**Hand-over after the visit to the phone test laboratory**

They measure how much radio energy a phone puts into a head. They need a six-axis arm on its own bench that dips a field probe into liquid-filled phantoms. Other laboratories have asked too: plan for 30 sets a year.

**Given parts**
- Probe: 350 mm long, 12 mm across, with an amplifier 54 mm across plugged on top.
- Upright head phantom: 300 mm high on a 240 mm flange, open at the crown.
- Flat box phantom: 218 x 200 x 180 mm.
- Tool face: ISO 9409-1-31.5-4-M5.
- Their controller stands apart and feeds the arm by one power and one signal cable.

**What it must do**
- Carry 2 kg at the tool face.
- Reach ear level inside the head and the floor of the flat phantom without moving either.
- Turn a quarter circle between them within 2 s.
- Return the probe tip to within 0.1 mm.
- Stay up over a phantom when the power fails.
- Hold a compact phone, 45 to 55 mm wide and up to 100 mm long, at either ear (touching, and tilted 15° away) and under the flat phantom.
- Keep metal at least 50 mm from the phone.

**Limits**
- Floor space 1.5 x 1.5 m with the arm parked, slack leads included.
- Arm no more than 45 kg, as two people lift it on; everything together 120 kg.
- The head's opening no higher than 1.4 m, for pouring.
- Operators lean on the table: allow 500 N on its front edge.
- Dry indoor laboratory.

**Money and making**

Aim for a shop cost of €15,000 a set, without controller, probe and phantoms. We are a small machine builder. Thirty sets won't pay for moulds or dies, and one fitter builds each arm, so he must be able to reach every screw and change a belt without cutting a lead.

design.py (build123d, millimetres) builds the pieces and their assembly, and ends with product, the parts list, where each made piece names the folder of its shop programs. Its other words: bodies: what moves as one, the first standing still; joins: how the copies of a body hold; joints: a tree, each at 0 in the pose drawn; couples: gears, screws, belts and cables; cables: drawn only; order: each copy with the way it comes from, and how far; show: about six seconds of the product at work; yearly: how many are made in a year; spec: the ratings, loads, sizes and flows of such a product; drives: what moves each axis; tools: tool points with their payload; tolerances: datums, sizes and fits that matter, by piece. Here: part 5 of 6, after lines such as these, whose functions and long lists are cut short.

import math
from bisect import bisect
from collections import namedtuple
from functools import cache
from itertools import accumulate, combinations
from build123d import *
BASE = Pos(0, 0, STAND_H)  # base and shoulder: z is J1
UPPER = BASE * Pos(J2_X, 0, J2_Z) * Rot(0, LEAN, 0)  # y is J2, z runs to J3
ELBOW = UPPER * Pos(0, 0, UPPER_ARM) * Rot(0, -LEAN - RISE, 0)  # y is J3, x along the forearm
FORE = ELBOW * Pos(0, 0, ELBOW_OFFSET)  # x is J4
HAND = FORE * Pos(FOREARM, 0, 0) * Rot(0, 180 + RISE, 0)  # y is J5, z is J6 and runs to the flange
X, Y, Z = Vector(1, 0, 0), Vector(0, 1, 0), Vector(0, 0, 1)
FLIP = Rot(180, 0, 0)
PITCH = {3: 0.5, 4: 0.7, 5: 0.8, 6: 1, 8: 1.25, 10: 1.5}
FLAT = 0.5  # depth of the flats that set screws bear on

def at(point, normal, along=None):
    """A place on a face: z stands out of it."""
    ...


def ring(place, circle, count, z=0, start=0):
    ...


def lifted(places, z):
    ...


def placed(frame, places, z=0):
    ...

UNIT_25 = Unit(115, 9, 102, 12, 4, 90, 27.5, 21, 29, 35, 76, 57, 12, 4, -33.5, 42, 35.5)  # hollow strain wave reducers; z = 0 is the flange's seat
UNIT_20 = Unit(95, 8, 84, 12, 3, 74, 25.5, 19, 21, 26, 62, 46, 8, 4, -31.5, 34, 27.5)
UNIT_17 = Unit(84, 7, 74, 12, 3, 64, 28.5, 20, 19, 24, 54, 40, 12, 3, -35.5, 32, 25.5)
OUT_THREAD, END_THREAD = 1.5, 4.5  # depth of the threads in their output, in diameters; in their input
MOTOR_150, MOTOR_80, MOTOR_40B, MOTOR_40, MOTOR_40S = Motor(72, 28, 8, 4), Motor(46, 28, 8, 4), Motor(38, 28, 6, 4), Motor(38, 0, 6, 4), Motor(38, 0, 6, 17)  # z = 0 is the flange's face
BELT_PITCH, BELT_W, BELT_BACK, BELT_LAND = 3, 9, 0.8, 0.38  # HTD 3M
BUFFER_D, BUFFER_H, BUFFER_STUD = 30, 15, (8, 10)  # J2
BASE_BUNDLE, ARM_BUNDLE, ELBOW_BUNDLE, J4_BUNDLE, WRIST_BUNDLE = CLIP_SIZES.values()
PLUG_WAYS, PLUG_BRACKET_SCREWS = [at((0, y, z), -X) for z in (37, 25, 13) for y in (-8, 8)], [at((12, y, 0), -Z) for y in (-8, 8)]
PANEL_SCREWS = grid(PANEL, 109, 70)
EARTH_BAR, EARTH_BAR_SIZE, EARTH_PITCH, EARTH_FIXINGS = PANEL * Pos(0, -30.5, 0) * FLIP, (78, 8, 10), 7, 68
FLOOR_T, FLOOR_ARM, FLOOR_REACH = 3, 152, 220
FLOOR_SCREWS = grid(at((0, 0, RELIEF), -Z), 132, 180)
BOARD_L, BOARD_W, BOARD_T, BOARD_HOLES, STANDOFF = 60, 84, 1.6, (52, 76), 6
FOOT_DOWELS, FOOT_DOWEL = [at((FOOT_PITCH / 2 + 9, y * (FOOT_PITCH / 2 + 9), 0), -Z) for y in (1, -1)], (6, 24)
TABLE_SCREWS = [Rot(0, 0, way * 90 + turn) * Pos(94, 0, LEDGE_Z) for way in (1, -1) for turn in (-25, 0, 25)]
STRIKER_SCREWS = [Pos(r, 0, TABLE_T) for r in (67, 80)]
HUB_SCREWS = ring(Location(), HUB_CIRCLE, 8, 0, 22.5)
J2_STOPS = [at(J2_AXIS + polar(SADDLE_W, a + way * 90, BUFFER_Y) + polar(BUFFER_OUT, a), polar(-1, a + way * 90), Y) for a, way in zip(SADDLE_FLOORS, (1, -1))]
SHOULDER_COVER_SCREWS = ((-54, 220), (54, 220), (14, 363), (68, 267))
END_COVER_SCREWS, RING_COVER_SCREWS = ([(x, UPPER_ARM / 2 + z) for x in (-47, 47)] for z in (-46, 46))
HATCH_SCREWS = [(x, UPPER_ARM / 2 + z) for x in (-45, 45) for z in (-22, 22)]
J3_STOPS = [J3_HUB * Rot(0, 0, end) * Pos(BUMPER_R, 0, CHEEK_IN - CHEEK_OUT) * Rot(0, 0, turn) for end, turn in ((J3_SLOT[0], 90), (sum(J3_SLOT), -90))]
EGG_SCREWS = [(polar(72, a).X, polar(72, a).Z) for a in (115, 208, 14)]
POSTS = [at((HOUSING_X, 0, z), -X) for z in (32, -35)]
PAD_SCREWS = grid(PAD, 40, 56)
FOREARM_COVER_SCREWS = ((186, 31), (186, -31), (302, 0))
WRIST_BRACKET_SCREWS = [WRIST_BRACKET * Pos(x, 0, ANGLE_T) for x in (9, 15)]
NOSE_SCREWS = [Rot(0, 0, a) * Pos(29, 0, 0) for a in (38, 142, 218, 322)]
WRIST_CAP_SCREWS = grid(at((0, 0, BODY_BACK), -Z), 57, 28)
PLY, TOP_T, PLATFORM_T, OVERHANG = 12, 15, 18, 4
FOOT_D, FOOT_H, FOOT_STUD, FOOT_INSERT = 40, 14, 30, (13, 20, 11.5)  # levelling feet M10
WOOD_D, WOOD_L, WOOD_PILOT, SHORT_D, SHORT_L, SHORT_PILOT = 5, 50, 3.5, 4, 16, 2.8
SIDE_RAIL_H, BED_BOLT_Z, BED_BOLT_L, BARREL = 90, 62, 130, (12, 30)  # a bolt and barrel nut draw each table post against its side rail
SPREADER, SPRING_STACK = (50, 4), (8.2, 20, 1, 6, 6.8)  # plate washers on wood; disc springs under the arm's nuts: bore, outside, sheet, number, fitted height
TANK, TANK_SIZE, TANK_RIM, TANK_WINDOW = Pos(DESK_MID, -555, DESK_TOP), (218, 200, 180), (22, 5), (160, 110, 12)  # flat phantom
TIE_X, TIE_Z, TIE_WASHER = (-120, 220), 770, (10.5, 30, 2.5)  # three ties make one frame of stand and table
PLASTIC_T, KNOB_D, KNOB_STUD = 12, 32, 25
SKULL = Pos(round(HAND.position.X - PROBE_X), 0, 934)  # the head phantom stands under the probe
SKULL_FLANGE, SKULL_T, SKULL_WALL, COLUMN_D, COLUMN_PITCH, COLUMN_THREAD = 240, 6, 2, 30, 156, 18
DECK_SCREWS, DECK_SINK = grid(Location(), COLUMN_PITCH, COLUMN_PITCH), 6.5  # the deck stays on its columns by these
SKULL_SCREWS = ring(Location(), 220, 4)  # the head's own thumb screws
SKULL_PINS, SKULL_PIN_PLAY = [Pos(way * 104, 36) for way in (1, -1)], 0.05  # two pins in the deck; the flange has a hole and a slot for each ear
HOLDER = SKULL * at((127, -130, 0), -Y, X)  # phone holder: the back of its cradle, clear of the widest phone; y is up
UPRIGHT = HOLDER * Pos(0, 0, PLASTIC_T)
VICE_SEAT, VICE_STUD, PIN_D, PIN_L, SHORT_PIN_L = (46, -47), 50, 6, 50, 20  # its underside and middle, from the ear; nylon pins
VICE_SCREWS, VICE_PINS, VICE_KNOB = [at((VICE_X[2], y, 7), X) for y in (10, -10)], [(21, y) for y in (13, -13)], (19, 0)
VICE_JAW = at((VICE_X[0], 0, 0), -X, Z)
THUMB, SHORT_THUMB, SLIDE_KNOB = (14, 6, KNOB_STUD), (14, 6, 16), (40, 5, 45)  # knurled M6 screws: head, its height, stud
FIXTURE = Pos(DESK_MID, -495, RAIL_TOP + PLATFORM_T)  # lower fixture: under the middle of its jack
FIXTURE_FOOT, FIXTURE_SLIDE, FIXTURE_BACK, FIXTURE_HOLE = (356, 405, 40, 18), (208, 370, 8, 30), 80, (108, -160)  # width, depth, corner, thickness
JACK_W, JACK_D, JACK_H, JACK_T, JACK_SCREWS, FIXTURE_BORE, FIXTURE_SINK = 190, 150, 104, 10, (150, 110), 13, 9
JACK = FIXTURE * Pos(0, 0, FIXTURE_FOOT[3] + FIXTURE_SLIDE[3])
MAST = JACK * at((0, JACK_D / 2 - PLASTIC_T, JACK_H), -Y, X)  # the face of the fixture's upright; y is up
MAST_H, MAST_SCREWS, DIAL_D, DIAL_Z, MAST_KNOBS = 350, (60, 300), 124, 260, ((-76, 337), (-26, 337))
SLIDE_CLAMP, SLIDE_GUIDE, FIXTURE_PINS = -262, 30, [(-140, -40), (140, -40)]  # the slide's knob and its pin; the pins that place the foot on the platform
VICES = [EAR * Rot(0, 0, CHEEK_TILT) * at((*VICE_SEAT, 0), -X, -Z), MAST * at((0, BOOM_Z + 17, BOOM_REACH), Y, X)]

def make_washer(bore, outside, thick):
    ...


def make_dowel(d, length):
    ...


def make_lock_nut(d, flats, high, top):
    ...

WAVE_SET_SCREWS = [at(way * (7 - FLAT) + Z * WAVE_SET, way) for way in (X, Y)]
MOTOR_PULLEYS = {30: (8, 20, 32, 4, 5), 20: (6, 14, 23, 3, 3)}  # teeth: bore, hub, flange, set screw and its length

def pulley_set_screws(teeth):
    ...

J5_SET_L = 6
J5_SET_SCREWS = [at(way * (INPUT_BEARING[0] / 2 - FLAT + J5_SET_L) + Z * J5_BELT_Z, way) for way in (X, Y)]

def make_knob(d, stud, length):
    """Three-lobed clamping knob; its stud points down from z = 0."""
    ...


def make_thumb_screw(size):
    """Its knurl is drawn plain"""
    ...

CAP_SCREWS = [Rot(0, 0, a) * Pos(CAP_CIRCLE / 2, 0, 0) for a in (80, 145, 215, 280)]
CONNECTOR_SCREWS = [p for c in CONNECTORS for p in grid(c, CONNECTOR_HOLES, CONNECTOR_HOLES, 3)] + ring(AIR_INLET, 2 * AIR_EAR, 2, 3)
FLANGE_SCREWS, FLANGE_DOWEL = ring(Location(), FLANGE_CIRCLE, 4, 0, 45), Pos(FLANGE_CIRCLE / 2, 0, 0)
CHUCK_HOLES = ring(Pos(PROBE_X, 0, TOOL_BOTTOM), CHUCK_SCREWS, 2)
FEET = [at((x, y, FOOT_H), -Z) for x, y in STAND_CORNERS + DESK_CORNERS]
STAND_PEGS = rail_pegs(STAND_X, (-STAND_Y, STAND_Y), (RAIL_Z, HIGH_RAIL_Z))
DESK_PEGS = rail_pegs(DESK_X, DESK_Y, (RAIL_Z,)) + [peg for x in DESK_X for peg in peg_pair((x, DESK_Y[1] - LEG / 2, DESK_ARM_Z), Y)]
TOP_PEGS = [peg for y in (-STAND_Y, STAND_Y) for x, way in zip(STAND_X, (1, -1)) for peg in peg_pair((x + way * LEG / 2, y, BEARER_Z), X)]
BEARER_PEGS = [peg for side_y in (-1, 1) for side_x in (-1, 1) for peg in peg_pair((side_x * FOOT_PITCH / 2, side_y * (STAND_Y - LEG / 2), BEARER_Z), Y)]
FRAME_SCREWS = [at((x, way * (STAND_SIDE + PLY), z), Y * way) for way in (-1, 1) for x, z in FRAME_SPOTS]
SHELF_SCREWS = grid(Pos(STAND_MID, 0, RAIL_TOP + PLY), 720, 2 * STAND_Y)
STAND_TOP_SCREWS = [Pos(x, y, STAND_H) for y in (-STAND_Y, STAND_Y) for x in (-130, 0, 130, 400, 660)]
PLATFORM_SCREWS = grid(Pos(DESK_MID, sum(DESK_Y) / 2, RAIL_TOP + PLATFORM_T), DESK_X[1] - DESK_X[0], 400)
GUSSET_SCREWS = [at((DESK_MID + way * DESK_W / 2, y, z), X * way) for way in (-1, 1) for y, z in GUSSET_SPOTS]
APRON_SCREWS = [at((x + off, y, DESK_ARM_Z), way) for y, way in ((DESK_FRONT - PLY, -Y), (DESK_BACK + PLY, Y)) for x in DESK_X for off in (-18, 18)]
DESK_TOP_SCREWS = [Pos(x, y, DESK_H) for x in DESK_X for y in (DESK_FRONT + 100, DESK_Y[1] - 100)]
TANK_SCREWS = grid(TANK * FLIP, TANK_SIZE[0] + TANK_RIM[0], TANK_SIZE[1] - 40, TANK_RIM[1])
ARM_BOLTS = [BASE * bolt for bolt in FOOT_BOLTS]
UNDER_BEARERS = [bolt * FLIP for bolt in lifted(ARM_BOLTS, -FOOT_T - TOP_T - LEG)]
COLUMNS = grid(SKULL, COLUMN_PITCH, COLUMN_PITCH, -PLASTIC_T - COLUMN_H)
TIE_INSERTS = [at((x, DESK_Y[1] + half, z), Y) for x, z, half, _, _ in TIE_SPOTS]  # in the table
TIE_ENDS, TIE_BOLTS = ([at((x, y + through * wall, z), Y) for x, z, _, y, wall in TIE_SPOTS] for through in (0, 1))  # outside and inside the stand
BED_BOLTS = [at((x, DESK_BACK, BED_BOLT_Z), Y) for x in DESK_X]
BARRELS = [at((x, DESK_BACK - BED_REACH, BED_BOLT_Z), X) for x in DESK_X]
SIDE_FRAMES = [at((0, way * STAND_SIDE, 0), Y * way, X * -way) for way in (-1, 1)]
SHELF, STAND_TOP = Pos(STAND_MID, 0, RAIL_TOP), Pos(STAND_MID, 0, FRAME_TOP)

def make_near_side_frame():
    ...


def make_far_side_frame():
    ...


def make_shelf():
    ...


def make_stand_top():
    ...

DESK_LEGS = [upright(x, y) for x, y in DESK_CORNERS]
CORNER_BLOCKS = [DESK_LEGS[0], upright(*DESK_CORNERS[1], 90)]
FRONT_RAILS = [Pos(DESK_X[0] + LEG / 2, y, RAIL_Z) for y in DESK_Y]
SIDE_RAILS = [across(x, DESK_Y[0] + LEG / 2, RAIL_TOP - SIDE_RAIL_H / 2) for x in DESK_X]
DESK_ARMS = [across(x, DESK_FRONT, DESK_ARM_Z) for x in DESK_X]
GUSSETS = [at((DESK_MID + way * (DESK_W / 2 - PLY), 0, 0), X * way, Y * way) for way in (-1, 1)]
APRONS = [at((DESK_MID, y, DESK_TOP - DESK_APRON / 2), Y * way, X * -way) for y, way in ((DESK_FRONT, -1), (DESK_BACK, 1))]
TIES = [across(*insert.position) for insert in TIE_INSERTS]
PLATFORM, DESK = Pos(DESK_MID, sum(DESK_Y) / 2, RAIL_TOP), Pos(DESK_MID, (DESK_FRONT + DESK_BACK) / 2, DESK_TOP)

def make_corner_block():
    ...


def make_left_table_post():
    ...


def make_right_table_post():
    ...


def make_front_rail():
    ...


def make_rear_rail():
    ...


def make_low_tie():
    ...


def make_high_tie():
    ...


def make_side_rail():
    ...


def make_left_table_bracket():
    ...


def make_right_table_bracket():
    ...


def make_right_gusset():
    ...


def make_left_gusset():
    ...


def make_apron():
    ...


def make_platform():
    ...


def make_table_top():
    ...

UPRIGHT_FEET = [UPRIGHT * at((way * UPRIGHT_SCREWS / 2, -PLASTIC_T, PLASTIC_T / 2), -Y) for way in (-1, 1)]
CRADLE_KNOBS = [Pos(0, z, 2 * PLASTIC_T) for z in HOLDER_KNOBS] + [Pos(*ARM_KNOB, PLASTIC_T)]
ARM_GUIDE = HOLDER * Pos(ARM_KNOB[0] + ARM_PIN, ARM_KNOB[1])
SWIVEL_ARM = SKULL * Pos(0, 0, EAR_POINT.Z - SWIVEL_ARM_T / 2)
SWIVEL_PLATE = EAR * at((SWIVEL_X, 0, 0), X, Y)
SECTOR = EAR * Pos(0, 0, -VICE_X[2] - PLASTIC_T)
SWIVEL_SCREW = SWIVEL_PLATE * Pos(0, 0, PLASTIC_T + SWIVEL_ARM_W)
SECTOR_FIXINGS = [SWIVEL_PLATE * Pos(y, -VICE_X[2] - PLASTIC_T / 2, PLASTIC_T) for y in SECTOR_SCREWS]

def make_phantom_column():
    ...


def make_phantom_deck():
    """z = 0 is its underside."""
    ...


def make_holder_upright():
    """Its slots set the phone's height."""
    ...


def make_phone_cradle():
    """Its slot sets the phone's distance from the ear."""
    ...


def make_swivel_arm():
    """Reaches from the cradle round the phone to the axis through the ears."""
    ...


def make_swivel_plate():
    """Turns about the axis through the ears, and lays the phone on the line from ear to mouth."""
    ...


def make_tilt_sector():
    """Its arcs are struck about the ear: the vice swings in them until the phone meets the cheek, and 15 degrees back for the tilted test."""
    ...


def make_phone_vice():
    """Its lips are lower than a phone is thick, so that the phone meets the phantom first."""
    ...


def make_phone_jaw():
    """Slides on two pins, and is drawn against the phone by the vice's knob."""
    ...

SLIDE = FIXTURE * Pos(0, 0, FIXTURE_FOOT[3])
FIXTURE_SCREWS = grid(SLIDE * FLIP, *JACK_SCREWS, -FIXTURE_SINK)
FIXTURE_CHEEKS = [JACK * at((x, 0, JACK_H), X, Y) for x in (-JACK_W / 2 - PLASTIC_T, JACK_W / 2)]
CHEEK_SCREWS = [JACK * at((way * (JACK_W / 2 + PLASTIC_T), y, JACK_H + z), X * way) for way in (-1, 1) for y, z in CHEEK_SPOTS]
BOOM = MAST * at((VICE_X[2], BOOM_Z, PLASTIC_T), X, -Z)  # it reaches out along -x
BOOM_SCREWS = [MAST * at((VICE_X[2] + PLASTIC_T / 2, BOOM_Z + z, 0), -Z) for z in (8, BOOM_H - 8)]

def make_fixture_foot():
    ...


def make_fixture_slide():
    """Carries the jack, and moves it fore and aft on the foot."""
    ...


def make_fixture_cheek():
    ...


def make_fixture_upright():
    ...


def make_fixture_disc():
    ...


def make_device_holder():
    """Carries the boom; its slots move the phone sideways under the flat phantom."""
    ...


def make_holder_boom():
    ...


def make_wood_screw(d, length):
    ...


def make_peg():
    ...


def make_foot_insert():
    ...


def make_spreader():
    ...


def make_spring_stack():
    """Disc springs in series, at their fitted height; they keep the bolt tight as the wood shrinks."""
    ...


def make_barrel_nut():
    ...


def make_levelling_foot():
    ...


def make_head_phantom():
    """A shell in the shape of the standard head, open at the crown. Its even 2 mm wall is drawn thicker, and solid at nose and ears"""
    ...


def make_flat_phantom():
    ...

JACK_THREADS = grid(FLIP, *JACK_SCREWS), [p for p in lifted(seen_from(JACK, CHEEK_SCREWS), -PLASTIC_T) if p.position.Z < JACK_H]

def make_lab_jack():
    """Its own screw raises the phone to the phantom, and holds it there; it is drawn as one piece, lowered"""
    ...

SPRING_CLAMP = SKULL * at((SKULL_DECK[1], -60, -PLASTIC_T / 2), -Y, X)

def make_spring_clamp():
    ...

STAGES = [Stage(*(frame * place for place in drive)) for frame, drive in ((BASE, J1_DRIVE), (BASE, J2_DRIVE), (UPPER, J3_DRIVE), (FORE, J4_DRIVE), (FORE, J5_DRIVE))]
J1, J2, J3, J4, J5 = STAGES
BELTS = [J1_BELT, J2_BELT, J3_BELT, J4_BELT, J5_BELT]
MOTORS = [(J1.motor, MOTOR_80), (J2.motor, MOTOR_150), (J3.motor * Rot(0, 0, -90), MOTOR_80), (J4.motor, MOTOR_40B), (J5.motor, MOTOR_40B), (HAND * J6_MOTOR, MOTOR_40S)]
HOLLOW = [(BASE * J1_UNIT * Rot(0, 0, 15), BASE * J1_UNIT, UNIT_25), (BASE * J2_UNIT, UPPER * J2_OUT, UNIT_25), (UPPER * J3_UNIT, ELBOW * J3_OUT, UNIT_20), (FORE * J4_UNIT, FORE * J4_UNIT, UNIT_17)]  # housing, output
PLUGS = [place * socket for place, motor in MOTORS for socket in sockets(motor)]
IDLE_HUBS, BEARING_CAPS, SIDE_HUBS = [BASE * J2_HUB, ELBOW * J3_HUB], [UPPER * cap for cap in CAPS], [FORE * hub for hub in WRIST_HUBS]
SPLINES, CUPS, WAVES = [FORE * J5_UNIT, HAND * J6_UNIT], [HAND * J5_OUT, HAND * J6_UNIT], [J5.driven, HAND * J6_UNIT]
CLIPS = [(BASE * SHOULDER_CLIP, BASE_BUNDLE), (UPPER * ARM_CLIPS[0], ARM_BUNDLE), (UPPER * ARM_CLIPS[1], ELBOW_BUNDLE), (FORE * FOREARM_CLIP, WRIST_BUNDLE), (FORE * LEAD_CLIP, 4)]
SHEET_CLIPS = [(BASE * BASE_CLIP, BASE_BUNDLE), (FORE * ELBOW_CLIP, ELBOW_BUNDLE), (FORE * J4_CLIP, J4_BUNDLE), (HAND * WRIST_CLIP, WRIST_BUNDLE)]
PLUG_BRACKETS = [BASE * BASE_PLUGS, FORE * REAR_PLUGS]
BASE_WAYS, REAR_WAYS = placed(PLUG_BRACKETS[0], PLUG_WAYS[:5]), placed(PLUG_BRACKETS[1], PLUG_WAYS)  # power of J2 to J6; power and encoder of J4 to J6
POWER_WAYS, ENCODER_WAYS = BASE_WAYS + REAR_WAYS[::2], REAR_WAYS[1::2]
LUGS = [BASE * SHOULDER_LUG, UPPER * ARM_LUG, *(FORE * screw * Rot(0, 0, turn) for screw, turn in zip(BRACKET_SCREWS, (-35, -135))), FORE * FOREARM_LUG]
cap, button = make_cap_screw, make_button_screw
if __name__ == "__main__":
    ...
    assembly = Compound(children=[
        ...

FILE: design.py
        SIDE_FRAMES[0] * make_near_side_frame(),  # Near side frame-1
        SIDE_FRAMES[1] * make_far_side_frame(),  # Far side frame-1
        SHELF * make_shelf(),  # Shelf-1
        STAND_TOP * make_stand_top(),  # Stand top-1
        *[place * make_peg() for place in STAND_PEGS],  # Stand dowel
        *[place * make_peg() for place in TOP_PEGS],  # Top rail dowel
        *[place * make_peg() for place in BEARER_PEGS],  # Bearer dowel
        *[place * make_wood_screw(WOOD_D, WOOD_L) for place in lifted(FRAME_SCREWS, -0.25)],  # Side frame screw
        *[place * make_wood_screw(WOOD_D, WOOD_L) for place in lifted(SHELF_SCREWS, -0.25)],  # Shelf screw
        *[place * make_wood_screw(WOOD_D, WOOD_L) for place in lifted(STAND_TOP_SCREWS, -0.25)],  # Stand top screw
        *[place * make_foot_insert() for place in FEET],  # Foot insert
        *[place * make_levelling_foot() for place in FEET],  # Levelling foot
        *[place * Pos(0, 0, TOP_T - FOOT_DOWEL[1]) * make_dowel(*FOOT_DOWEL) for place in placed(BASE, FOOT_DOWELS)],  # Base dowel
        *[place * cap(8, 140) for place in ARM_BOLTS],  # Base bolt
        *[place * make_spreader() for place in UNDER_BEARERS],  # Base bolt washer
        *[place * make_spring_stack() for place in lifted(UNDER_BEARERS, SPREADER[1])],  # Base bolt spring
        *[place * make_washer(8.4, 24, 2) for place in lifted(UNDER_BEARERS, SPREADER[1] + SPRING_STACK[4])],  # Base nut washer
        *[place * make_lock_nut(8, 13, 6.8, 9.2) for place in lifted(UNDER_BEARERS, SPREADER[1] + SPRING_STACK[4] + 2)],  # Base bolt nut
        # head phantom and phone holder
        *[place * make_phantom_column() for place in COLUMNS],  # Phantom column
        *[place * FLIP * cap(6, 30) for place in lifted(COLUMNS, -TOP_T)],  # Column screw
        SKULL * Pos(0, 0, -PLASTIC_T) * make_phantom_deck(),  # Phantom deck-1
        *[place * cap(6, 20) for place in placed(SKULL, DECK_SCREWS, -DECK_SINK)],  # Deck screw
        *[place * make_dowel(PIN_D, SHORT_PIN_L) for place in placed(SKULL, SKULL_PINS, -PLASTIC_T)],  # Phantom pin
        SKULL * make_head_phantom(),  # Head phantom-1

        *[place * make_thumb_screw(SHORT_THUMB) for place in placed(SKULL, SKULL_SCREWS, SKULL_T)],  # Phantom screw
        UPRIGHT * make_holder_upright(),  # Holder upright-1
        *[place * cap(6, 25) for place in UPRIGHT_FEET],  # Upright screw
        HOLDER * make_phone_cradle(),  # Phone cradle-1
        SWIVEL_ARM * make_swivel_arm(),  # Swivel arm-1
        SWIVEL_PLATE * make_swivel_plate(),  # Swivel plate-1
        SECTOR * make_tilt_sector(),  # Tilt sector-1
        *[place * make_phone_vice() for place in VICES],  # Phone vice
        *[place * VICE_JAW * make_phone_jaw() for place in VICES],  # Phone jaw
        *[place * VICE_JAW * Pos(*spot, PLASTIC_T - PIN_L) * make_dowel(PIN_D, PIN_L) for place in VICES for spot in VICE_PINS],  # Jaw pin
        *[place * VICE_JAW * Pos(*VICE_KNOB, PLASTIC_T) * make_knob(KNOB_D, 6, VICE_STUD) for place in VICES],  # Jaw knob
        *[place * make_knob(KNOB_D, 6, KNOB_STUD) for place in placed(HOLDER, CRADLE_KNOBS) + placed(MAST, [Pos(*spot, PLASTIC_T) for spot in MAST_KNOBS])],  # Clamping knob
        *[place * make_thumb_screw(THUMB) for place in (SWIVEL_SCREW, *SECTOR_FIXINGS, *BOOM_SCREWS)],  # Holder screw
        *[place * make_thumb_screw(THUMB) for vice in VICES for place in placed(vice, VICE_SCREWS, PLASTIC_T)],  # Vice screw
        *[place * make_dowel(PIN_D, SHORT_PIN_L) for place in lifted([ARM_GUIDE, SLIDE * Pos(0, SLIDE_GUIDE), *(FIXTURE * Pos(*spot) for spot in FIXTURE_PINS)], -SHORT_PIN_L / 2)],  # Guide pin
        SPRING_CLAMP * make_spring_clamp(),  # Spring clamp-1
        # front table
        *[place * make_corner_block() for place in CORNER_BLOCKS],  # Corner block
        DESK_LEGS[2] * make_left_table_post(),  # Left table post-1
        DESK_LEGS[3] * make_right_table_post(),  # Right table post-1
        FRONT_RAILS[0] * make_front_rail(),  # Front rail-1
        FRONT_RAILS[1] * make_rear_rail(),  # Rear rail-1
        *[place * make_side_rail() for place in SIDE_RAILS],  # Side rail
        DESK_ARMS[0] * make_left_table_bracket(),  # Left table bracket-1
        DESK_ARMS[1] * make_right_table_bracket(),  # Right table bracket-1
        GUSSETS[0] * make_left_gusset(),  # Left gusset-1
        GUSSETS[1] * make_right_gusset(),  # Right gusset-1
        *[place * make_apron() for place in APRONS],  # Apron
        PLATFORM * make_platform(),  # Platform-1
        DESK * make_table_top(),  # Table top-1
        *[place * make_peg() for place in DESK_PEGS],  # Table dowel
        *[place * make_barrel_nut() for place in BARRELS],  # Barrel nut
        *[place * make_spreader() for place in BED_BOLTS],  # Post bolt washer
        *[place * cap(8, BED_BOLT_L) for place in lifted(BED_BOLTS, SPREADER[1])],  # Post bolt
        *[place * make_wood_screw(WOOD_D, WOOD_L) for place in lifted(PLATFORM_SCREWS, -0.25)],  # Platform screw
        *[place * make_wood_screw(WOOD_D, WOOD_L) for place in lifted(GUSSET_SCREWS, -0.25)],  # Gusset screw
        *[place * make_wood_screw(WOOD_D, WOOD_L) for place in lifted(APRON_SCREWS, -0.25)],  # Apron screw
        *[place * make_wood_screw(WOOD_D, WOOD_L) for place in lifted(DESK_TOP_SCREWS, -0.25)],  # Table top screw
        TANK * make_flat_phantom(),  # Flat phantom-1
        *[place * make_wood_screw(SHORT_D, SHORT_L) for place in lifted(TANK_SCREWS, -0.1)],  # Flat phantom screw
        # ties between stand and table
        *[place * make_low_tie() for place in TIES[:2]],  # Low tie
        TIES[2] * make_high_tie(),  # High tie-1
        *[place * make_foot_insert() for place in TIE_INSERTS],  # Tie insert
        *[place * make_washer(*TIE_WASHER) for place in TIE_BOLTS],  # Tie washer
        *[place * cap(10, 220) for place in lifted(TIE_BOLTS[:2], TIE_WASHER[2])],  # Low tie bolt
        TIE_BOLTS[2] * Pos(0, 0, TIE_WASHER[2]) * cap(10, 220),  # High tie bolt-1
        # lower fixture
        FIXTURE * make_fixture_foot(),  # Fixture foot-1
        SLIDE * make_fixture_slide(),  # Fixture slide-1
        SLIDE * Pos(0, SLIDE_CLAMP, FIXTURE_SLIDE[3]) * make_thumb_screw(SLIDE_KNOB),  # Slide knob-1
        JACK * make_lab_jack(),  # Lab jack-1
        *[place * make_washer(6.4, 12, 1.6) for place in FIXTURE_SCREWS],  # Fixture washer
        *[place * cap(6, 30) for place in lifted(FIXTURE_SCREWS, 1.6)],  # Fixture screw
        *[place * make_fixture_cheek() for place in FIXTURE_CHEEKS],  # Fixture cheek
        MAST * make_fixture_upright(),  # Fixture upright-1
        *[place * cap(4, 20) for place in CHEEK_SCREWS],  # Cheek screw
        MAST * Pos(0, DIAL_Z) * make_fixture_disc(),  # Fixture disc-1
        MAST * Pos(0, DIAL_Z, PLASTIC_T) * cap(6, 25),  # Disc screw-1
        MAST * make_device_holder(),  # Device holder-1
        BOOM * make_holder_boom(),  # Holder boom-1
    ])


# ================================================================ product
def xyz(place):
    return [round(v, 3) for v in (place.position if isinstance(place, Location) else place)]


def out_of(place):
    return Plane(place).z_dir


def many(name, count=1, share=0):
    """The copies of a piece; where several joints have that many each, those of one of them."""
    return [f"{name}-{share * count + k + 1}" for k in range(count)]


def threads(places, d, depth, male=False):
    return [{"male": male, "d": d, "pitch": PITCH[d], "from": xyz(place), "to": xyz(place * Pos(0, 0, -depth))} for place in places]


def made(name, material, finish, **more):
    return {name: {"folder": name.lower().replace(" ", "_"), "material": material, "finish": finish, **more}}


def bought(name, sold_as, material, finish, grams, **more):
    return {name: {"bought": sold_as, "material": material, "finish": finish, "grams": grams, **more}}


PAINT = "#dcd8c4 paint"
CASTING, BAR, STEEL = "aluminium A356", "aluminium 6061-T6", "steel DC01"
MADE = {
    (CASTING, PAINT): ["Base", "Shoulder", "Upper arm", "Elbow block", "Forearm"],
    ("ABS", PAINT): ["Near shoulder cover", "Far shoulder cover", "Upper arm cover", "Upper arm end cover", "Upper arm hatch", "Near elbow cover", "Far elbow cover", "Rear cover", "Forearm cover", "Wrist cap"],
    (BAR, PAINT): ["Wrist body"],
    (BAR, "aluminium"): ["Turntable", "Reducer carrier", "Output hub", "Bearing cap", "Idle hub", "Wrist hub", "Input cover", "Seal ring", "Cover post"],
    (BAR, "black anodised aluminium"): ["Wrist nose", "Seal cap"],
    ("steel C45", "blackened steel"): ["Pulley shaft", "Clamp ring", "Bearing spacer", "J1 striker", "J4 stop block"],
    ("steel C45", "nickel"): ["Tool flange"],
    (STEEL, "zinc steel"): ["Motor plate", "Floor plate", "Belt hatch", "Connector plate", "Harness bracket", "Plug bracket", "Wrist lead bracket"],
    ("acetal (POM)", "white plastic"): ["Fixture foot", "Fixture slide", "Fixture cheek", "Fixture upright", "Device holder", "Holder boom", "Phone vice", "Phone jaw"],
    ("acetal (POM)", "#d8cba4 plastic"): ["Probe arm"],
    ("phenolic laminate", "#8a6a48 plastic"): ["Probe holder", "J1 cable sleeve", "J4 cable sleeve"],
    ("rubber NBR", "black rubber"): ["Stop pad", "J1 stop pad", "J3 stop pad", "J4 stop pad"],
    ("FR4", "green"): ["Battery board"],
    # the woodwork is varnished in a light oak shade, the platform clear
    ("pine", "oak"): ["Left stand leg", "Right stand leg", "Near long rail", "Far long rail", "Cross rail", "Near top rail", "Far top rail", "Bearer", "Corner block", "Left table post", "Right table post",
                      "Front rail", "Rear rail", "Side rail", "Left table bracket", "Right table bracket", "Low tie", "High tie"],
    ("plywood", "oak"): ["Near side frame", "Far side frame", "Shelf", "Left gusset", "Right gusset", "Apron"],
    ("plywood", "maple"): ["Platform"],
    ("plywood", "white paint"): ["Stand top", "Table top"],
    ("acrylic", "clear"): ["Phantom column", "Phantom deck", "Holder upright", "Phone cradle", "Swivel arm", "Swivel plate", "Tilt sector"],
    ("acrylic", "#b02030 plastic"): ["Fixture disc"],
}
STANDARD = {  # Screws into metal, but for those of covers, clips and earth joints, are set with medium thread lock, which also seals them. Those of reducers and stops are class 12.9.
    "ISO4762 M3x6": ["Board screw", "Connector screw", "Cell holder screw", "Wrist bracket screw"],
    "ISO4762 M3x10": ["Motor screw", "Pulley screw", "Upper arm cover screw", "Hatch screw", "Stop pad screw", "Air outlet screw"],
    "ISO4762 M3x12": ["Elbow cover screw", "Forearm cover screw", "Wrist cap screw", "J4 output screw", "Wrist hub screw", "J6 spline screw"],
    "ISO4762 M3x16": ["J3 flange screw", "J4 flange screw", "J5 spline screw"],
    "ISO4762 M3x20": ["Long buffer screw"],
    "ISO4762 M3x45": ["Nose screw"],
    "ISO4762 M4x12": ["Shoulder cover screw", "Rear cover screw", "Plate screw", "J3 output screw", "Output hub screw", "Idle hub screw", "J5 cup screw"],
    "ISO4762 M4x16": ["J1 flange screw", "J2 flange screw", "J1 output screw", "J2 output screw", "J6 cup screw"],
    "ISO4762 M4x20": ["Probe holder screw", "Cheek screw"],
    "ISO4762 M5x12": ["Carrier screw"],
    "ISO4762 M5x16": ["Probe arm screw"],
    "ISO4762 M6x20": ["Shoulder screw", "Deck screw"],
    "ISO4762 M8x20": ["Fork bumper screw"],
    "ISO7380 M3x6": ["Belt hatch screw", "Plug bracket screw"],
    "ISO7380 M4x6": ["Short clip screw"],
    "ISO7380 M4x8": ["Bonding screw", "Clip screw"],
    "ISO7380 M4x10": ["Floor screw", "Connector plate screw", "Earth screw"],
    "ISO7380 M4x12": ["Harness bracket screw"],
    "ISO10642 M3x12": ["Bearing cap screw"],
    "ISO4026 M3x3": ["Small pulley set screw"],
    "ISO4026 M3x4": ["Wave generator set screw"],
    "ISO4026 M3x6": ["J5 pulley set screw"],
    "ISO4026 M4x5": ["Large pulley set screw"],
    "ISO4026 M4x20": ["Post stud"],
    "ISO7089 M4": ["Plate washer"],
    "ISO7089 M5": ["Probe arm washer"],
    "ISO7089 M6": ["Fixture washer"],
    "ISO2338 5x12": ["Shoulder dowel", "Tool dowel"],
    "ISO2338 6x24": ["Base dowel"],
    "INSERT M4x6": ["Clip insert"],
    "BEARING 688": ["Input bearing inner ring", "Input bearing outer ring"],  # with two rubber seals
    "BEARING 684": ["Tip bearing inner ring", "Tip bearing outer ring"],
    "ISO4762 M6x25": ["Striker screw", "Upright screw", "Disc screw"],
    "ISO4762 M6x30": ["Column screw", "Fixture screw"],
    "ISO4762 M8x130": ["Post bolt"],
    "ISO4762 M8x140": ["Base bolt"],
    "ISO7040 M8": ["Base bolt nut"],
    "ISO4762 M10x220": ["Low tie bolt", "High tie bolt"],
    f"WOOD {WOOD_D}x{WOOD_L}": ["Side frame screw", "Shelf screw", "Stand top screw", "Platform screw", "Gusset screw", "Apron screw", "Table top screw"],
    f"WOOD {SHORT_D}x{SHORT_L}": ["Flat phantom screw"],
}
MOTOR_SHEETS = {  # name; grams of stator and rotor. All run at 3,000 rpm rated and 6,000 at most
    MOTOR_150: ("AC servo motor 150 W, 0.48 N m, 40 mm frame, brake 0.48 N m 24 V, absolute encoder", 400, 170),
    MOTOR_80: ("AC servo motor 80 W, 0.255 N m, 40 mm frame, brake 0.32 N m 24 V, absolute encoder", 260, 115),
    MOTOR_40B: ("AC servo motor 40 W, 0.127 N m, 40 mm frame, brake 0.32 N m 24 V, absolute encoder", 200, 85),
    MOTOR_40S: ("AC servo motor 40 W, 0.127 N m, 40 mm frame, absolute encoder with its socket at the back, shaft ground for a seal", 200, 70),
}
UNIT_SHEETS = {  # name; ratio; grams of housing, output and input. Their inputs have gap seals, and take 0.15, 0.1 and 0.09 N m to start
    UNIT_25: ("strain wave reducer, hollow unit 25, 100 to 1, 67 N m, bore 29, gap-sealed input", 100, 1428, 420, 200),
    UNIT_20: ("strain wave reducer, hollow unit 20, 100 to 1, 40 N m, bore 21, gap-sealed input", 100, 938, 276, 120),
    UNIT_17: ("strain wave reducer, hollow unit 17, 50 to 1, 16 N m, bore 19, gap-sealed input", 50, 680, 200, 120),
}
CUP_SET, CUP_RATIO = "strain wave reducer with an inward hub and Oldham coupling, cup set size 14, 80 to 1, 7.8 N m", 80  # the usual set, ordered with its wave generator turned round; two locked set screws on flats take its 35 N of thrust
# Its circular spline is 50 h6 and its cup's bore 11 H6; the motors' pilots are 30 h6. The coupling takes up the 0.02 by which these registers may lie off the input's axis.
# Each cup set is packed with 6 g of its maker's grease, and the flat joints round it get liquid gasket. At J5 the sealed bearings and the closed clamp ring keep it in, at J6 the two lip seals.
THIN, ROLLERS, SAR_PROBE = "thin section bearing 50 x 65 x 7, radial, two rubber seals, 6.1 kN", "crossed roller bearing 25 x 41 x 8, split outer ring, 3.83 kN", "isotropic SAR probe 350 x 12, tip 5.2"  # all bearings are greased for life

pieces = {name: {"bought": sold_as} for sold_as, names in STANDARD.items() for name in names}
for (material, finish), names in MADE.items():
    for name in names:
        pieces |= made(name, material, finish)
for k, (_, motor) in enumerate(MOTORS, 1):
    sold_as, stator, rotor = MOTOR_SHEETS[motor]
    pieces |= bought(f"J{k} motor stator", sold_as, "steel and copper", "black paint", stator) | bought(f"J{k} motor rotor", sold_as, "steel", "bright steel", rotor) | bought(f"J{k} motor encoder", sold_as, "PBT", "#8c1c18 plastic", 45)
    pieces |= bought(f"J{k} motor brake", sold_as, "steel and copper", "grey steel", 170) if motor.brake else {}
for k, (_, _, unit) in enumerate(HOLLOW, 1):
    sold_as, _, case, output, shaft = UNIT_SHEETS[unit]
    pieces |= bought(f"J{k} reducer housing", sold_as, "alloy steel", "grey steel", case)
    pieces |= bought(f"J{k} reducer output", sold_as, "bearing steel", "bright steel", output, threads=threads(ring(Location(), unit.out_circle, unit.out_count, unit.face), unit.out_screw, OUT_THREAD * unit.out_screw))
    pieces |= bought(f"J{k} reducer input", sold_as, "alloy steel", "bright steel", shaft, threads=threads(ring(Pos(0, 0, unit.end) * FLIP, unit.end_circle, 6), 3, END_THREAD))
for k, belt in enumerate(BELTS, 1):
    pieces |= bought(f"J{k} belt", f"timing belt round-tooth 3 mm pitch, 9 wide, endless, {belt.teeth * BELT_PITCH} long, {belt.teeth} teeth", "rubber", "black rubber", round(0.066 * belt.teeth, 1), flexible=True)
for name, teeth, grams in (("Large motor pulley", 30, 24), ("Small motor pulley", 20, 10.6)):
    bore, hub, _, screw, length = MOTOR_PULLEYS[teeth]
    pieces |= bought(name, f"timing pulley HTD 3M, {teeth} teeth, 9 mm belt, bore {bore}", "aluminium", "aluminium", grams, threads=threads(lifted(pulley_set_screws(teeth), (hub - bore) / 2 + FLAT - length), screw, (hub - bore) / 2))
for k, (belt, grams) in enumerate(zip(BELTS, (48, 60, 50, 35)), 1):
    pieces |= bought(f"J{k} pulley", f"timing pulley HTD 3M, {belt.driven} teeth, 9 mm belt, hobbed, bored and drilled to order", "aluminium", "aluminium", grams)
for entry in (
    bought("Circular spline", CUP_SET, "cast iron", "grey steel", 45),
    bought("Flexspline", CUP_SET, "alloy steel", "bright steel", 18),
    bought("Wave generator", CUP_SET, "bearing steel", "bright steel", 27, threads=threads(lifted(WAVE_SET_SCREWS, 0.3 + FLAT), 3, 4.3)),
    bought("J5 pulley", "timing pulley HTD 3M, 30 teeth, 9 mm belt, bore 8, without hub", "aluminium", "aluminium", 15, threads=threads(lifted(J5_SET_SCREWS, 3), 3, J5_SET_L + 3 - FLAT)),
    bought("Thin bearing inner ring", THIN, "bearing steel", "ground steel", 20.7),
    bought("Thin bearing outer ring", THIN, "bearing steel", "ground steel", 23.6),
    bought("Thin bearing balls", THIN, "steel balls in a brass cage", "brass", 6.9),
    bought("Crossed roller inner ring", ROLLERS, "bearing steel", "ground steel", 21),
    bought("Crossed roller outer ring", ROLLERS, "bearing steel", "ground steel", 29),
    bought("Bearing shim", "shim ring 60 x 64.8 x 0.5, from a set in steps of 0.02", "spring steel", "bright steel", 1.8),
    bought("Lip seal", "rotary lip seal 40 x 47 x 4, NBR", "rubber NBR", "black rubber", 3),
    bought("Motor seal", "rotary lip seal 6 x 12 x 4, NBR", "rubber NBR", "black rubber", 0.4),
    *(bought(name, "hardened dowel pin 5 m6 x 16, steel, ISO 8734", "hardened steel, 60 HRC", "ground steel", 2.45) for name in ("Bearing cap dowel", "J4 striker")),
    bought("J2 stop buffer", "urethane buffer 30 x 15, 90 Shore A, on a steel disc with a stud M8 x 10", "urethane on steel", "#dcd8c4 plastic", 25, threads=threads([Location()], *BUFFER_STUD, True)),
    bought("Fork bumper", "urethane stop on a steel bush 24 x 14, for M8", "urethane on steel", "#c87a1e plastic", 15),
    bought("Motor plug", "keyed and latched right-angle servo power plug 8 x 8, 6 poles, 5 A 250 V", "PBT", "black plastic", 1.5),
    bought("Encoder plug", "keyed and latched right-angle encoder plug 10 x 5, 5 poles and screen, 1 A 50 V", "PBT", "grey plastic", 1.5),
    bought("Standoff", "male-female hexagon standoff M3 x 6 + 3, 5.5 across flats, brass", "brass", "brass", 1.2, threads=threads([Location()], 3, FLOOR_T, True) + threads([Pos(0, 0, STANDOFF)], 3, STANDOFF - 1)),
    bought("Power connector", "circular bayonet panel plug, shell 27, keys at 120 degrees, 28 poles, 5 A 250 V", "zinc alloy", "nickel", 55),
    bought("Signal connector", "circular bayonet panel plug, shell 27, keys at 180 degrees, 37 poles, 2 A 50 V", "zinc alloy", "nickel", 55),
    bought("Air inlet", "four-way push-in bulkhead coupling for 4 mm air lines", "acetal", "light grey plastic", 14),
    bought("Air outlet", "four-way push-in coupling for 4 mm air lines", "acetal", "light grey plastic", 7),
    bought("Cell holder", "closed panel holder for one AA cell, with leads", "PP", "black plastic", 7),
    bought("Cell cap", "bayonet cap with contact, for a panel cell holder", "PP", "black plastic", 2),
    bought("Earth bar", "brass earth bar 78 x 8 x 10, eight screw ways to 2.5 mm2", "brass", "brass", 46, threads=threads(ring(Location(), EARTH_FIXINGS, 2, EARTH_BAR_SIZE[2]), 4, EARTH_BAR_SIZE[2])),
    bought("Bonding lug", "crimp ring terminal M4, for two wires of 1 mm2", "tinned copper", "tin", 1),
    bought("Lug lock washer", "spring lock washer M4, DIN 127 B, 4.1 x 7.6 x 0.9", "steel", "zinc steel", 0.2),
    bought("Duct grommet", "oval edge grommet for a slot 26 x 12", "rubber EPDM", "black rubber", 1),
    bought("Harness bush", "slit cable bush 19 x 13.4 x 6.5", "rubber EPDM", "black rubber", 1),
    bought("Backup cell", "primary lithium cell AA, 3.6 V 2.4 Ah, not rechargeable", "steel", "#5a3c8c plastic", 17),
    *(bought(name, f"rubber-lined P-clip {d} mm, steel band 9 wide, M4, DIN 3016", "steel and rubber EPDM", "black rubber", grams) for name, d, grams in (
        ("Base harness clip", BASE_BUNDLE, 5), ("Shoulder harness clip", BASE_BUNDLE, 5), ("Upper arm harness clip", ARM_BUNDLE, 4.8), ("Harness clip", ELBOW_BUNDLE, 4.6), ("J4 harness clip", J4_BUNDLE, 4.4), ("Wrist lead clip", WRIST_BUNDLE, 2.7))),
    bought("Power line plug", "coded and latched in-line power plug 8 x 7, 6 poles, 4 A 250 V", "PBT", "black plastic", 1.2),
    bought("Power line socket", "coded snap-in panel socket for an in-line power plug, 6 poles, 4 A 250 V", "PA6", "black plastic", 1.6),
    bought("Encoder line plug", "coded and latched in-line encoder plug 8 x 4.5, 5 poles and screen, 1 A 50 V", "PBT", "grey plastic", 0.8),
    bought("Encoder line socket", "coded snap-in panel socket for an in-line encoder plug, 5 poles and screen, 1 A 50 V", "PA6", "grey plastic", 1.6),
    bought("Probe lead clip", "nylon P-clip 4 mm, 12 wide, M4, black", "PA6", "black plastic", 1),
    bought("Probe knob", "three-lobed knob 20, nylon stud M5 x 20", "PA6", "black plastic", 3, threads=threads([Location()], 5, 20, True)),
    bought("Probe", SAR_PROBE, "PEEK", "#3c3428 plastic", 44),
    bought("Probe amplifier", "three-channel probe amplifier with its own battery and an optical output", "aluminium", "aluminium", 180),
    bought("Power cable plug", "circular bayonet cable socket, shell 27, keys at 120 degrees, 28 poles, with strain relief", "zinc alloy", "black paint", 70),
    bought("Signal cable plug", "circular bayonet cable socket, shell 27, keys at 180 degrees, 37 poles, with strain relief", "zinc alloy", "black paint", 70),
    *(bought(name, "beech dowel 10 x 50", "beech", "beech", 2.6) for name in ("Stand dowel", "Top rail dowel", "Bearer dowel", "Table dowel")),
    *(bought(name, "screw-in insert nut for wood M10 x 20", "zinc alloy", "zinc", 6, threads=threads([Location()], 10, FOOT_INSERT[1]) + [{"male": True, "d": FOOT_INSERT[0], "pitch": -3, "from": [0, 0, 0], "to": [0, 0, -FOOT_INSERT[1]]}])
      for name in ("Foot insert", "Tie insert")),
    bought("Levelling foot", "levelling foot M10 x 30 on a black base 40, 150 kg", "PA6 on steel", "black plastic", 30, threads=threads([Location()], 10, FOOT_STUD, True)),
    *(bought(name, "square plate washer for wood M8, 50 x 50 x 4", "steel", "zinc steel", 76) for name in ("Base bolt washer", "Post bolt washer")),
    bought("Base bolt spring", "six disc springs 20 x 8.2 x 1 in series, 9.3 free, 1.3 kN at 6.8", "spring steel", "blackened steel", 12),
    bought("Base nut washer", "large washer ISO 7093 M8, 8.4 x 24 x 2", "steel", "zinc steel", 6.2),
    bought("Barrel nut", "cross dowel M8, 12 x 30", "steel", "zinc steel", 22, threads=threads([at((BARREL[0] / 2, 0, 0), X)], 8, BARREL[0])),
    bought("Tie washer", "large washer ISO 7093 M10, 10.5 x 30 x 2.5", "steel", "zinc steel", 12),
    bought("Head phantom", "upright SAM head phantom, 2 mm resin shell", "polyurethane", "white plastic", 850),
    bought("Flat phantom", "flat box phantom 218 x 200 x 180, 2 mm floor", "acrylic", "clear", 1000),
    bought("Clamping knob", "three-lobed knob 32, nylon stud M6 x 25", "PA6", "black plastic", 9, threads=threads([Location()], 6, KNOB_STUD, True)),
    bought("Jaw knob", "three-lobed knob 32, nylon stud M6 x 50", "PA6", "black plastic", 10, threads=threads([Location()], 6, VICE_STUD, True)),
    *(bought(name, "knurled nylon thumb screw M6 x 25", "PA6", "white plastic", 1.8, threads=threads([Location()], 6, THUMB[2], True)) for name in ("Holder screw", "Vice screw")),
    bought("Slide knob", "knurled knob 40, nylon stud M6 x 45", "PA6", "black plastic", 8, threads=threads([Location()], 6, SLIDE_KNOB[2], True)),
    bought("Jaw pin", "nylon dowel pin 6 x 50", "PA6", "white plastic", 1.6),
    *(bought(name, "nylon dowel pin 6 x 20", "PA6", "white plastic", 0.6) for name in ("Guide pin", "Phantom pin")),
    bought("Phantom screw", "knurled nylon thumb screw M6 x 16", "PA6", "black plastic", 1.5, threads=threads([Location()], 6, SHORT_THUMB[2], True)),
    bought("Spring clamp", "plastic spring clamp, 170 long", "PA6-GF30", "black plastic", 110),
    bought("Lab jack", "laboratory scissor jack 190 x 150", "aluminium", "black paint", 1650, threads=threads(JACK_THREADS[0], 6, JACK_T) + threads(JACK_THREADS[1], 4, 10)),
):
    pieces |= entry

# Each step of the assembly names the body that its copies belong to.
LINKS = ["base", "shoulder", "upper arm", "elbow", "forearm", "wrist", "flange"]
bodies = {name: [] for name in LINKS + [f"J{k} rotor" for k in range(1, 7)] + [f"J{k} input" for k in range(1, 6)]}


def put(body, copies, way=None, travel=0, *then, also=None, **more):
    """A step: the copies come in along way, from travel away; then lists the further moves of their way out."""
    for name, own in {body: copies, **(also or {})}.items():
        bodies[name] += own
    step = {"put": copies + [copy for own in (also or {}).values() for copy in own], **more}
    return step | moves(way, travel, *then)


def moves(way=None, travel=0, *then):
    way = out_of(way) if isinstance(way, Location) else way
    return {} if way is None else {"path": [xyz(move) for move in (way * travel, *then)]} if then else {"from": xyz(way), "travel": travel}


def group(name, steps, *way):
    return [{"group": name, "steps": steps}, {"put": ["@" + name]} | moves(*way)]


def motor_steps(k, way, travel):
    """Motor k with its plate and pulley, built aside and screwed on; then its belt."""
    link, (place, motor), drive, size = LINKS[k - 1], MOTORS[k - 1], STAGES[k - 1], "Large" if k < 4 else "Small"
    rotor, share = f"J{k} rotor", (k - 1) % 3
    steps = [motor_unit(k), put(link, many("Motor plate", 1, k - 1), place, 30), put(link, many("Motor screw", 4, k - 1), place * FLIP, 130), put(rotor, many(f"{size} motor pulley", 1, share), place, 30)]
    steps += [put(rotor, [screw], drive.driver * hole, 15) for screw, hole in zip(many(f"{size} pulley set screw", 2, share), pulley_set_screws(BELTS[k - 1].driver))]
    return [*group(f"J{k} motor", steps, way, travel), put(link, many("Plate washer", 4, k - 1), way, travel), put(link, many("Plate screw", 4, k - 1), way, travel),
            put(link, many(f"J{k} belt"), in_place="wound")]  # the endless belt is slipped over both pulleys, and the plate is slid out and tightened


def motor_unit(k, *way):
    parts = [f"J{k} motor {part}-1" for part in ("stator", "encoder", "brake")[:3 if MOTORS[k - 1][1].brake else 2]]
    return put(LINKS[k - 1], parts, *way, also={f"J{k} rotor": many(f"J{k} motor rotor")})


def plug_steps(k, *then):
    return [put(LINKS[k - 1], many(name, 1, k - 1), PLUGS[n], 5 if then else 20, *then) for name, n in (("Encoder plug", 2 * k - 1), ("Motor plug", 2 * k - 2))]


def reducer_steps(k):
    """Hollow reducer k with its pulley."""
    back = HOLLOW[k - 1][0] * FLIP
    return [put(LINKS[k - 1], many(f"J{k} reducer housing"), also={LINKS[k]: many(f"J{k} reducer output"), f"J{k} input": many(f"J{k} reducer input")}),
            put(f"J{k} input", many(f"J{k} pulley"), back, 20), put(f"J{k} input", many("Pulley screw", 6, k - 1), back, 20)]


def thin_bearing(n, inner, outer, *way):
    return put(inner, many("Thin bearing inner ring", 1, n) + many("Thin bearing balls", 1, n), *way, also={outer: many("Thin bearing outer ring", 1, n)})


def idle_steps(n, body):
    """The idle hub of J2 or J3 with its bearing."""
    hub = IDLE_HUBS[n]
    return [*group(f"J{n + 2} idle hub", [put(body, many("Idle hub", 1, n)), thin_bearing(n, body, "upper arm", hub * FLIP, 15)], hub, 60), put(body, many("Idle hub screw", len(HUB_SCREWS), n), hub, 60)]


def wave_steps(n, body, way):
    return [put(body, many("Wave generator", 1, n), way, 30), *(put(body, [screw], WAVES[n] * hole, 45) for screw, hole in zip(many("Wave generator set screw", 2, n), WAVE_SET_SCREWS))]


def clip_steps(body, clip, n, on_sheet=False):
    (place, _), screw = (SHEET_CLIPS[n], "Short clip screw") if on_sheet else (CLIPS[n], "Clip screw")
    return [put(body, [clip], place, 60), put(body, many(screw, 1, n), place, 60)]


def lug_steps(body, n, screw):
    return [put(body, copies, LUGS[n], 60) for copies in (many("Bonding lug", 1, n), many("Lug lock washer", 1, n), screw)]


def inline(part, n):
    """The sockets or the plugs on a bracket."""
    power = many(f"Power line {part}", len(POWER_WAYS))
    return power[len(BASE_WAYS):] + many(f"Encoder line {part}", len(ENCODER_WAYS)) if n else power[:len(BASE_WAYS)]


def inline_steps(body, n):
    """A plug bracket with its sockets, and the plugs in them."""
    bracket = PLUG_BRACKETS[n]
    return [put(body, many("Plug bracket", 1, n), bracket, 20), put(body, many("Plug bracket screw", len(PLUG_BRACKET_SCREWS), n), bracket * FLIP, 20),
            *(put(body, inline(part, n), bracket * PLUG_WAYS[0], 20) for part in ("socket", "plug"))]


AHEAD, UPWARD, TOOLWARD, ELBOW_UP = Plane(FORE).x_dir, out_of(UPPER), out_of(HAND), out_of(ELBOW)
base_steps = [
    put("base", many("Base")),
    *group("J1 reducer", reducer_steps(1), Z, 80),
    put("base", many("J1 flange screw", UNIT_25.count), Z, 50),
    *motor_steps(1, -Z, 140),
    *plug_steps(1, -Z * 120),
    put("base", many("J1 stop pad"), Z, 30),
    *group("floor", [put("base", many("Floor plate")), put("base", many("Standoff", 4), Z, 15), put("base", many("Battery board"), Z, 15), put("base", many("Board screw", 4), Z, 15),
                     *inline_steps("base", 0), *clip_steps("base", "Base harness clip-1", 0, True),
                     put("base", many("Belt hatch"), -Z, 15), put("base", many("Belt hatch screw", 2), -Z, 15)], -Z, 120),
    put("base", many("Floor screw", len(FLOOR_SCREWS)), -Z, 25),
    *group("connector plate", [
        put("base", many("Connector plate")),
        put("base", ["Power connector-1", "Signal connector-1", "Air inlet-1"], -X, 30),
        put("base", many("Connector screw", len(CONNECTOR_SCREWS)), -X, 30),
        *(put("base", copies, -X, 60) for copies in (many("Cell holder"), many("Cell holder screw", 2), many("Backup cell"), many("Cell cap"))),
        put("base", many("Earth bar"), X, 30), put("base", many("Earth screw", 2), -X, 30)], -X, 60),
    put("base", many("Connector plate screw", len(PANEL_SCREWS)), -X, 40),
]
shoulder_steps = [
    *group("turntable", [put("shoulder", many("Turntable")), put("shoulder", many("J1 cable sleeve"), Z, 90), put("shoulder", many("Shoulder dowel"), Z, 20),
                         put("shoulder", many("J1 striker"), -Z, 20), put("shoulder", many("Striker screw", len(STRIKER_SCREWS)), Z, 30)], Z, 90),
    put("shoulder", many("J1 output screw", UNIT_25.out_count), Z, 30),
    put("shoulder", many("Shoulder"), Z, 40),
    put("shoulder", many("Shoulder screw", len(TABLE_SCREWS)), Z, 300),
    *(put("shoulder", many("J2 stop buffer", 1, n), place, 40) for n, place in enumerate(J2_STOPS)),
]

upper_arm_steps = [
    *group("upper arm", [
        put("upper arm", many("Upper arm")),
        *group("J3 reducer", reducer_steps(3), Y, 130),
        put("upper arm", many("J3 flange screw", UNIT_20.count), Y, 100),
        *motor_steps(3, -Y, 130),
        *plug_steps(3, Y * 80),
        *clip_steps("upper arm", "Upper arm harness clip-1", 1), *clip_steps("upper arm", "Harness clip-1", 2),
        *lug_steps("upper arm", 1, ["Bonding screw-2"]),
        *(step for n, way in enumerate((Y, -Y)) for step in (
            put("upper arm", many("Bearing cap dowel", 1, n), way, 20), put("upper arm", many("Bearing cap", 1, n), way, 20), put("upper arm", many("Bearing cap screw", len(CAP_SCREWS), n), way, 20),
            put("upper arm", many("Upper arm cover", 1, n) + many("Upper arm end cover", 1, n), way, 20), put("upper arm", many("Upper arm cover screw", len(END_COVER_SCREWS + RING_COVER_SCREWS), n), way, 20)))], UPWARD, 200),
    *group("J2 cartridge", [*reducer_steps(2), put("shoulder", many("Reducer carrier"), -Y, 60), put("shoulder", many("J2 flange screw", UNIT_25.count), Y, 30)], -Y, 90),
    put("shoulder", many("Carrier screw", 8), -Y, 50),
    put("upper arm", many("J2 output screw", UNIT_25.out_count), Y, 150),
    *idle_steps(0, "shoulder"),
    *motor_steps(2, -Y, 160),
    *plug_steps(2, Y * 170),
    *clip_steps("shoulder", "Shoulder harness clip-1", 0),
    *lug_steps("shoulder", 0, ["Bonding screw-1"]),
]
elbow_steps = [
    *group("elbow", [
        put("elbow", many("Elbow block")),
        *group("J4 reducer", reducer_steps(4), AHEAD, 80),
        put("elbow", many("J4 flange screw", UNIT_17.count - 1), AHEAD, 40),
        put("elbow", many("J4 stop block"), AHEAD, 40), put("elbow", many("Long buffer screw"), AHEAD, 40), put("elbow", many("J4 stop pad"), AHEAD, 40),
        *motor_steps(4, -AHEAD, 160),
        *plug_steps(4),
        *group("harness bracket", [put("elbow", many("Harness bracket")), *inline_steps("elbow", 1), *clip_steps("elbow", "Harness clip-2", 1, True), *clip_steps("elbow", "J4 harness clip-1", 2, True)], -AHEAD, 60),
        *lug_steps("elbow", 2, ["Harness bracket screw-1"]), *lug_steps("elbow", 3, ["Harness bracket screw-2"]),
        put("elbow", many("Duct grommet"), Y, 20),
        put("elbow", many("Post stud", len(POSTS)), -AHEAD, 160), put("elbow", many("Cover post", len(POSTS)), -AHEAD, 160)], ELBOW_UP, 200),
    put("elbow", many("Output hub"), Y, 90),
    put("elbow", many("J3 output screw", UNIT_20.out_count), Y, 100),
    put("elbow", many("Output hub screw", 6), Y, 40),
    *idle_steps(1, "elbow"),
    put("elbow", many("J3 stop pad", len(J3_STOPS)), -Y, 20),
    *(put("upper arm", many(name), -Y, 70) for name in ("Fork bumper", "Fork bumper screw")),
]
forearm_steps = [
    *group("forearm", [put("forearm", many("Forearm")), put("forearm", many("J4 striker"), -AHEAD, 20)], AHEAD, 30),
    put("forearm", many("J4 output screw", UNIT_17.out_count), AHEAD, 230),
    put("forearm", many("J4 cable sleeve"), AHEAD, 300), put("forearm", many("Harness bush"), AHEAD, 220),
    put("forearm", many("Stop pad"), AHEAD, 160), put("forearm", many("Stop pad screw", len(PAD_SCREWS)), AHEAD, 160),
]
wrist_steps = [
    *group("wrist", [
        put("wrist", many("Wrist body")),
        motor_unit(6, -TOOLWARD, 100), put("wrist", many("Motor screw", 4, 5), -TOOLWARD, 80),
        *group("seal ring", [put("wrist", many("Seal ring")), put("wrist", many("Motor seal"), TOOLWARD, 20)], TOOLWARD, 30),
        *wave_steps(1, "J6 rotor", TOOLWARD),
        *group("nose", [
            put("wrist", many("Wrist nose")),
            put("wrist", many("Crossed roller outer ring"), TOOLWARD, 20, also={"flange": many("Crossed roller inner ring")}),
            put("wrist", many("Seal cap"), TOOLWARD, 20), put("wrist", many("Lip seal"), TOOLWARD, 20),
            *group("tool flange", [put("flange", many("Tool flange")), put("flange", many("Tool dowel"), TOOLWARD, 20)], TOOLWARD, 30),
            *(put("flange", copies, -TOOLWARD, 50) for copies in (many("Bearing spacer"), ["Flexspline-2"], ["Clamp ring-2"], many("J6 cup screw", 6))),
            put("wrist", ["Circular spline-2"], -TOOLWARD, 20), put("wrist", many("J6 spline screw", 6), -TOOLWARD, 20)], TOOLWARD, 40),
        put("wrist", many("Nose screw", len(NOSE_SCREWS)), TOOLWARD, 60),
        thin_bearing(2, "forearm", "wrist", -Y, 20),
        put("wrist", many("Bearing shim"), Y, 20), thin_bearing(3, "forearm", "wrist", Y, 20)], AHEAD, 130),
    *(step for n, way in enumerate((-Y, Y)) for step in (put("forearm", many("Wrist hub", 1, n), way, 60), put("forearm", many("Wrist hub screw", 6, n), way, 60))),
    *(put("wrist", copies, -Y, 70) for copies in (["Flexspline-1"], ["Clamp ring-1"], many("J5 cup screw", 6))),
    put("wrist", many("Tip bearing outer ring"), -Y, 70, also={"J5 input": many("Tip bearing inner ring")}),
    put("forearm", ["Circular spline-1"], -Y, 50),
    *group("J5 input", [
        put("forearm", many("Input cover")),
        put("forearm", many("Input bearing outer ring"), Y, 20, also={"J5 input": many("Input bearing inner ring")}),
        put("J5 input", many("Pulley shaft"), -Y, 40), *wave_steps(0, "J5 input", Y),
        put("J5 input", many("J5 pulley"), -Y, 20), *(put("J5 input", [screw], J5.driven * hole, 30) for screw, hole in zip(many("J5 pulley set screw", 2), J5_SET_SCREWS))], -Y, 60),
    put("forearm", many("J5 spline screw", 6), -Y, 50),
    *motor_steps(5, -Y, 130),
    *plug_steps(5, Y * 110),
    *plug_steps(6),
    put("wrist", many("Wrist cap"), -TOOLWARD, 20), put("wrist", many("Wrist cap screw", len(WRIST_CAP_SCREWS)), -TOOLWARD, 20),
    *group("wrist lead bracket", [put("wrist", many("Wrist lead bracket")), *clip_steps("wrist", "Wrist lead clip-2", 3, True)], Y, 50),
    put("wrist", many("Wrist bracket screw", len(WRIST_BRACKET_SCREWS)), Y, 50),
    *clip_steps("forearm", "Wrist lead clip-1", 3),
    *lug_steps("forearm", 4, ["Bonding screw-3"]),
    put("forearm", many("Air outlet"), Y, 50), put("forearm", many("Air outlet screw"), Y, 50),
]
cover_steps = [
    *(step for body, cover, screw, count, n, way in (
        ("shoulder", "Near shoulder cover-1", "Shoulder cover screw", len(SHOULDER_COVER_SCREWS), 0, -Y), ("shoulder", "Far shoulder cover-1", "Shoulder cover screw", len(SHOULDER_COVER_SCREWS), 1, Y),
        ("upper arm", "Upper arm hatch-1", "Hatch screw", len(HATCH_SCREWS), 0, Y), ("upper arm", "Upper arm hatch-2", "Hatch screw", len(HATCH_SCREWS), 1, -Y),
        ("elbow", "Near elbow cover-1", "Elbow cover screw", len(EGG_SCREWS), 0, -Y), ("elbow", "Far elbow cover-1", "Elbow cover screw", len(EGG_SCREWS), 1, Y),
        ("forearm", "Forearm cover-1", "Forearm cover screw", len(FOREARM_COVER_SCREWS), 0, Y), ("forearm", "Forearm cover-2", "Forearm cover screw", len(FOREARM_COVER_SCREWS), 1, -Y))
      for step in (put(body, [cover], way, 60), put(body, many(screw, count, n), way, 60))),
    *group("rear cover", [put("elbow", many("Rear cover")), put("elbow", many("Clip insert"), -AHEAD, 20), *clip_steps("elbow", "Probe lead clip-1", 4)], -AHEAD, 200),
    put("elbow", many("Rear cover screw", len(POSTS)), -AHEAD, 80),
]
tool_steps = [
    *group("probe arm", [put("flange", many("Probe arm")), put("flange", many("Probe holder"), -TOOLWARD, 30), put("flange", many("Probe holder screw", len(CHUCK_HOLES)), TOOLWARD, 40)], TOOLWARD, 30),
    *(put("flange", many(name, len(FLANGE_SCREWS)), TOOLWARD, 30) for name in ("Probe arm washer", "Probe arm screw")),
    put("flange", many("Probe"), -TOOLWARD, 380),
    put("flange", many("Probe knob"), -Y, 30),
    put("flange", many("Probe amplifier"), -TOOLWARD, 30),
]
STAND_DOWELS, TABLE_DOWELS = many("Stand dowel", len(STAND_PEGS)), many("Table dowel", len(DESK_PEGS))
TOP_DOWELS, BEARER_DOWELS = many("Top rail dowel", len(TOP_PEGS)), many("Bearer dowel", len(BEARER_PEGS))
LEGS = ["Left stand leg-1", "Right stand leg-1", "Right stand leg-2", "Left stand leg-2", "Corner block-1", "Corner block-2", "Left table post-1", "Right table post-1"]
TOP_ENDS = ["Near top rail-1"] * 2 + ["Far top rail-1"] * 2
RAIL_ENDS = TOP_ENDS + ["Near long rail-1"] * 2 + ["Far long rail-1"] * 2 + many("Cross rail", 4) * 2 + ["Front rail-1"] * 2 + ["Rear rail-1"] * 2 + many("Side rail", 2) * 2 + ["Left table bracket-1", "Right table bracket-1"]
glued = [[dowel, wood, "glue"] for n, (dowel, place) in enumerate(zip(TOP_DOWELS + STAND_DOWELS + TABLE_DOWELS, TOP_PEGS + STAND_PEGS + DESK_PEGS))
         for wood in (RAIL_ENDS[n // 2], min(zip(LEGS, FEET), key=lambda leg: math.dist(xyz(leg[1])[:2], xyz(place)[:2]))[0])]
glued += [[dowel, wood, "glue"] for n, dowel in enumerate(BEARER_DOWELS) for wood in (TOP_ENDS[n // 2], f"Bearer-{n // 2 % 2 + 1}")]


def side_steps(legs, rails, *dowels):
    """Rails between two legs; each rail has four dowels, of which two go to the first leg."""
    ends = [[dowel for own in dowels for dowel in own[k:k + 2]] for k in (0, 2)]
    return [put("base", legs[:1]), *(put("base", copies, X, 30) for copies in (ends[0], rails, ends[1], legs[1:]))]


def feet_steps(share):
    return [put("base", many(name, 4, share), -Z, 40) for name in ("Foot insert", "Levelling foot")]


def screwed(copies, screws, way, travel=60):
    return [put("base", copies, way, travel), put("base", screws, way, travel)]


def vice_steps(n, way):
    """A phone vice, built aside and screwed on."""
    jaw = VICES[n] * VICE_JAW
    pinned = group(f"jaw {n + 1}", [put("base", many("Phone jaw", 1, n)), put("base", many("Jaw pin", 2, n), jaw * FLIP, 20)], jaw, 45)
    return [*group(f"vice {n + 1}", [put("base", many("Phone vice", 1, n)), *pinned, put("base", many("Jaw knob", 1, n), jaw, 55)], -way, 30), put("base", many("Vice screw", 2, n), way, 30)]
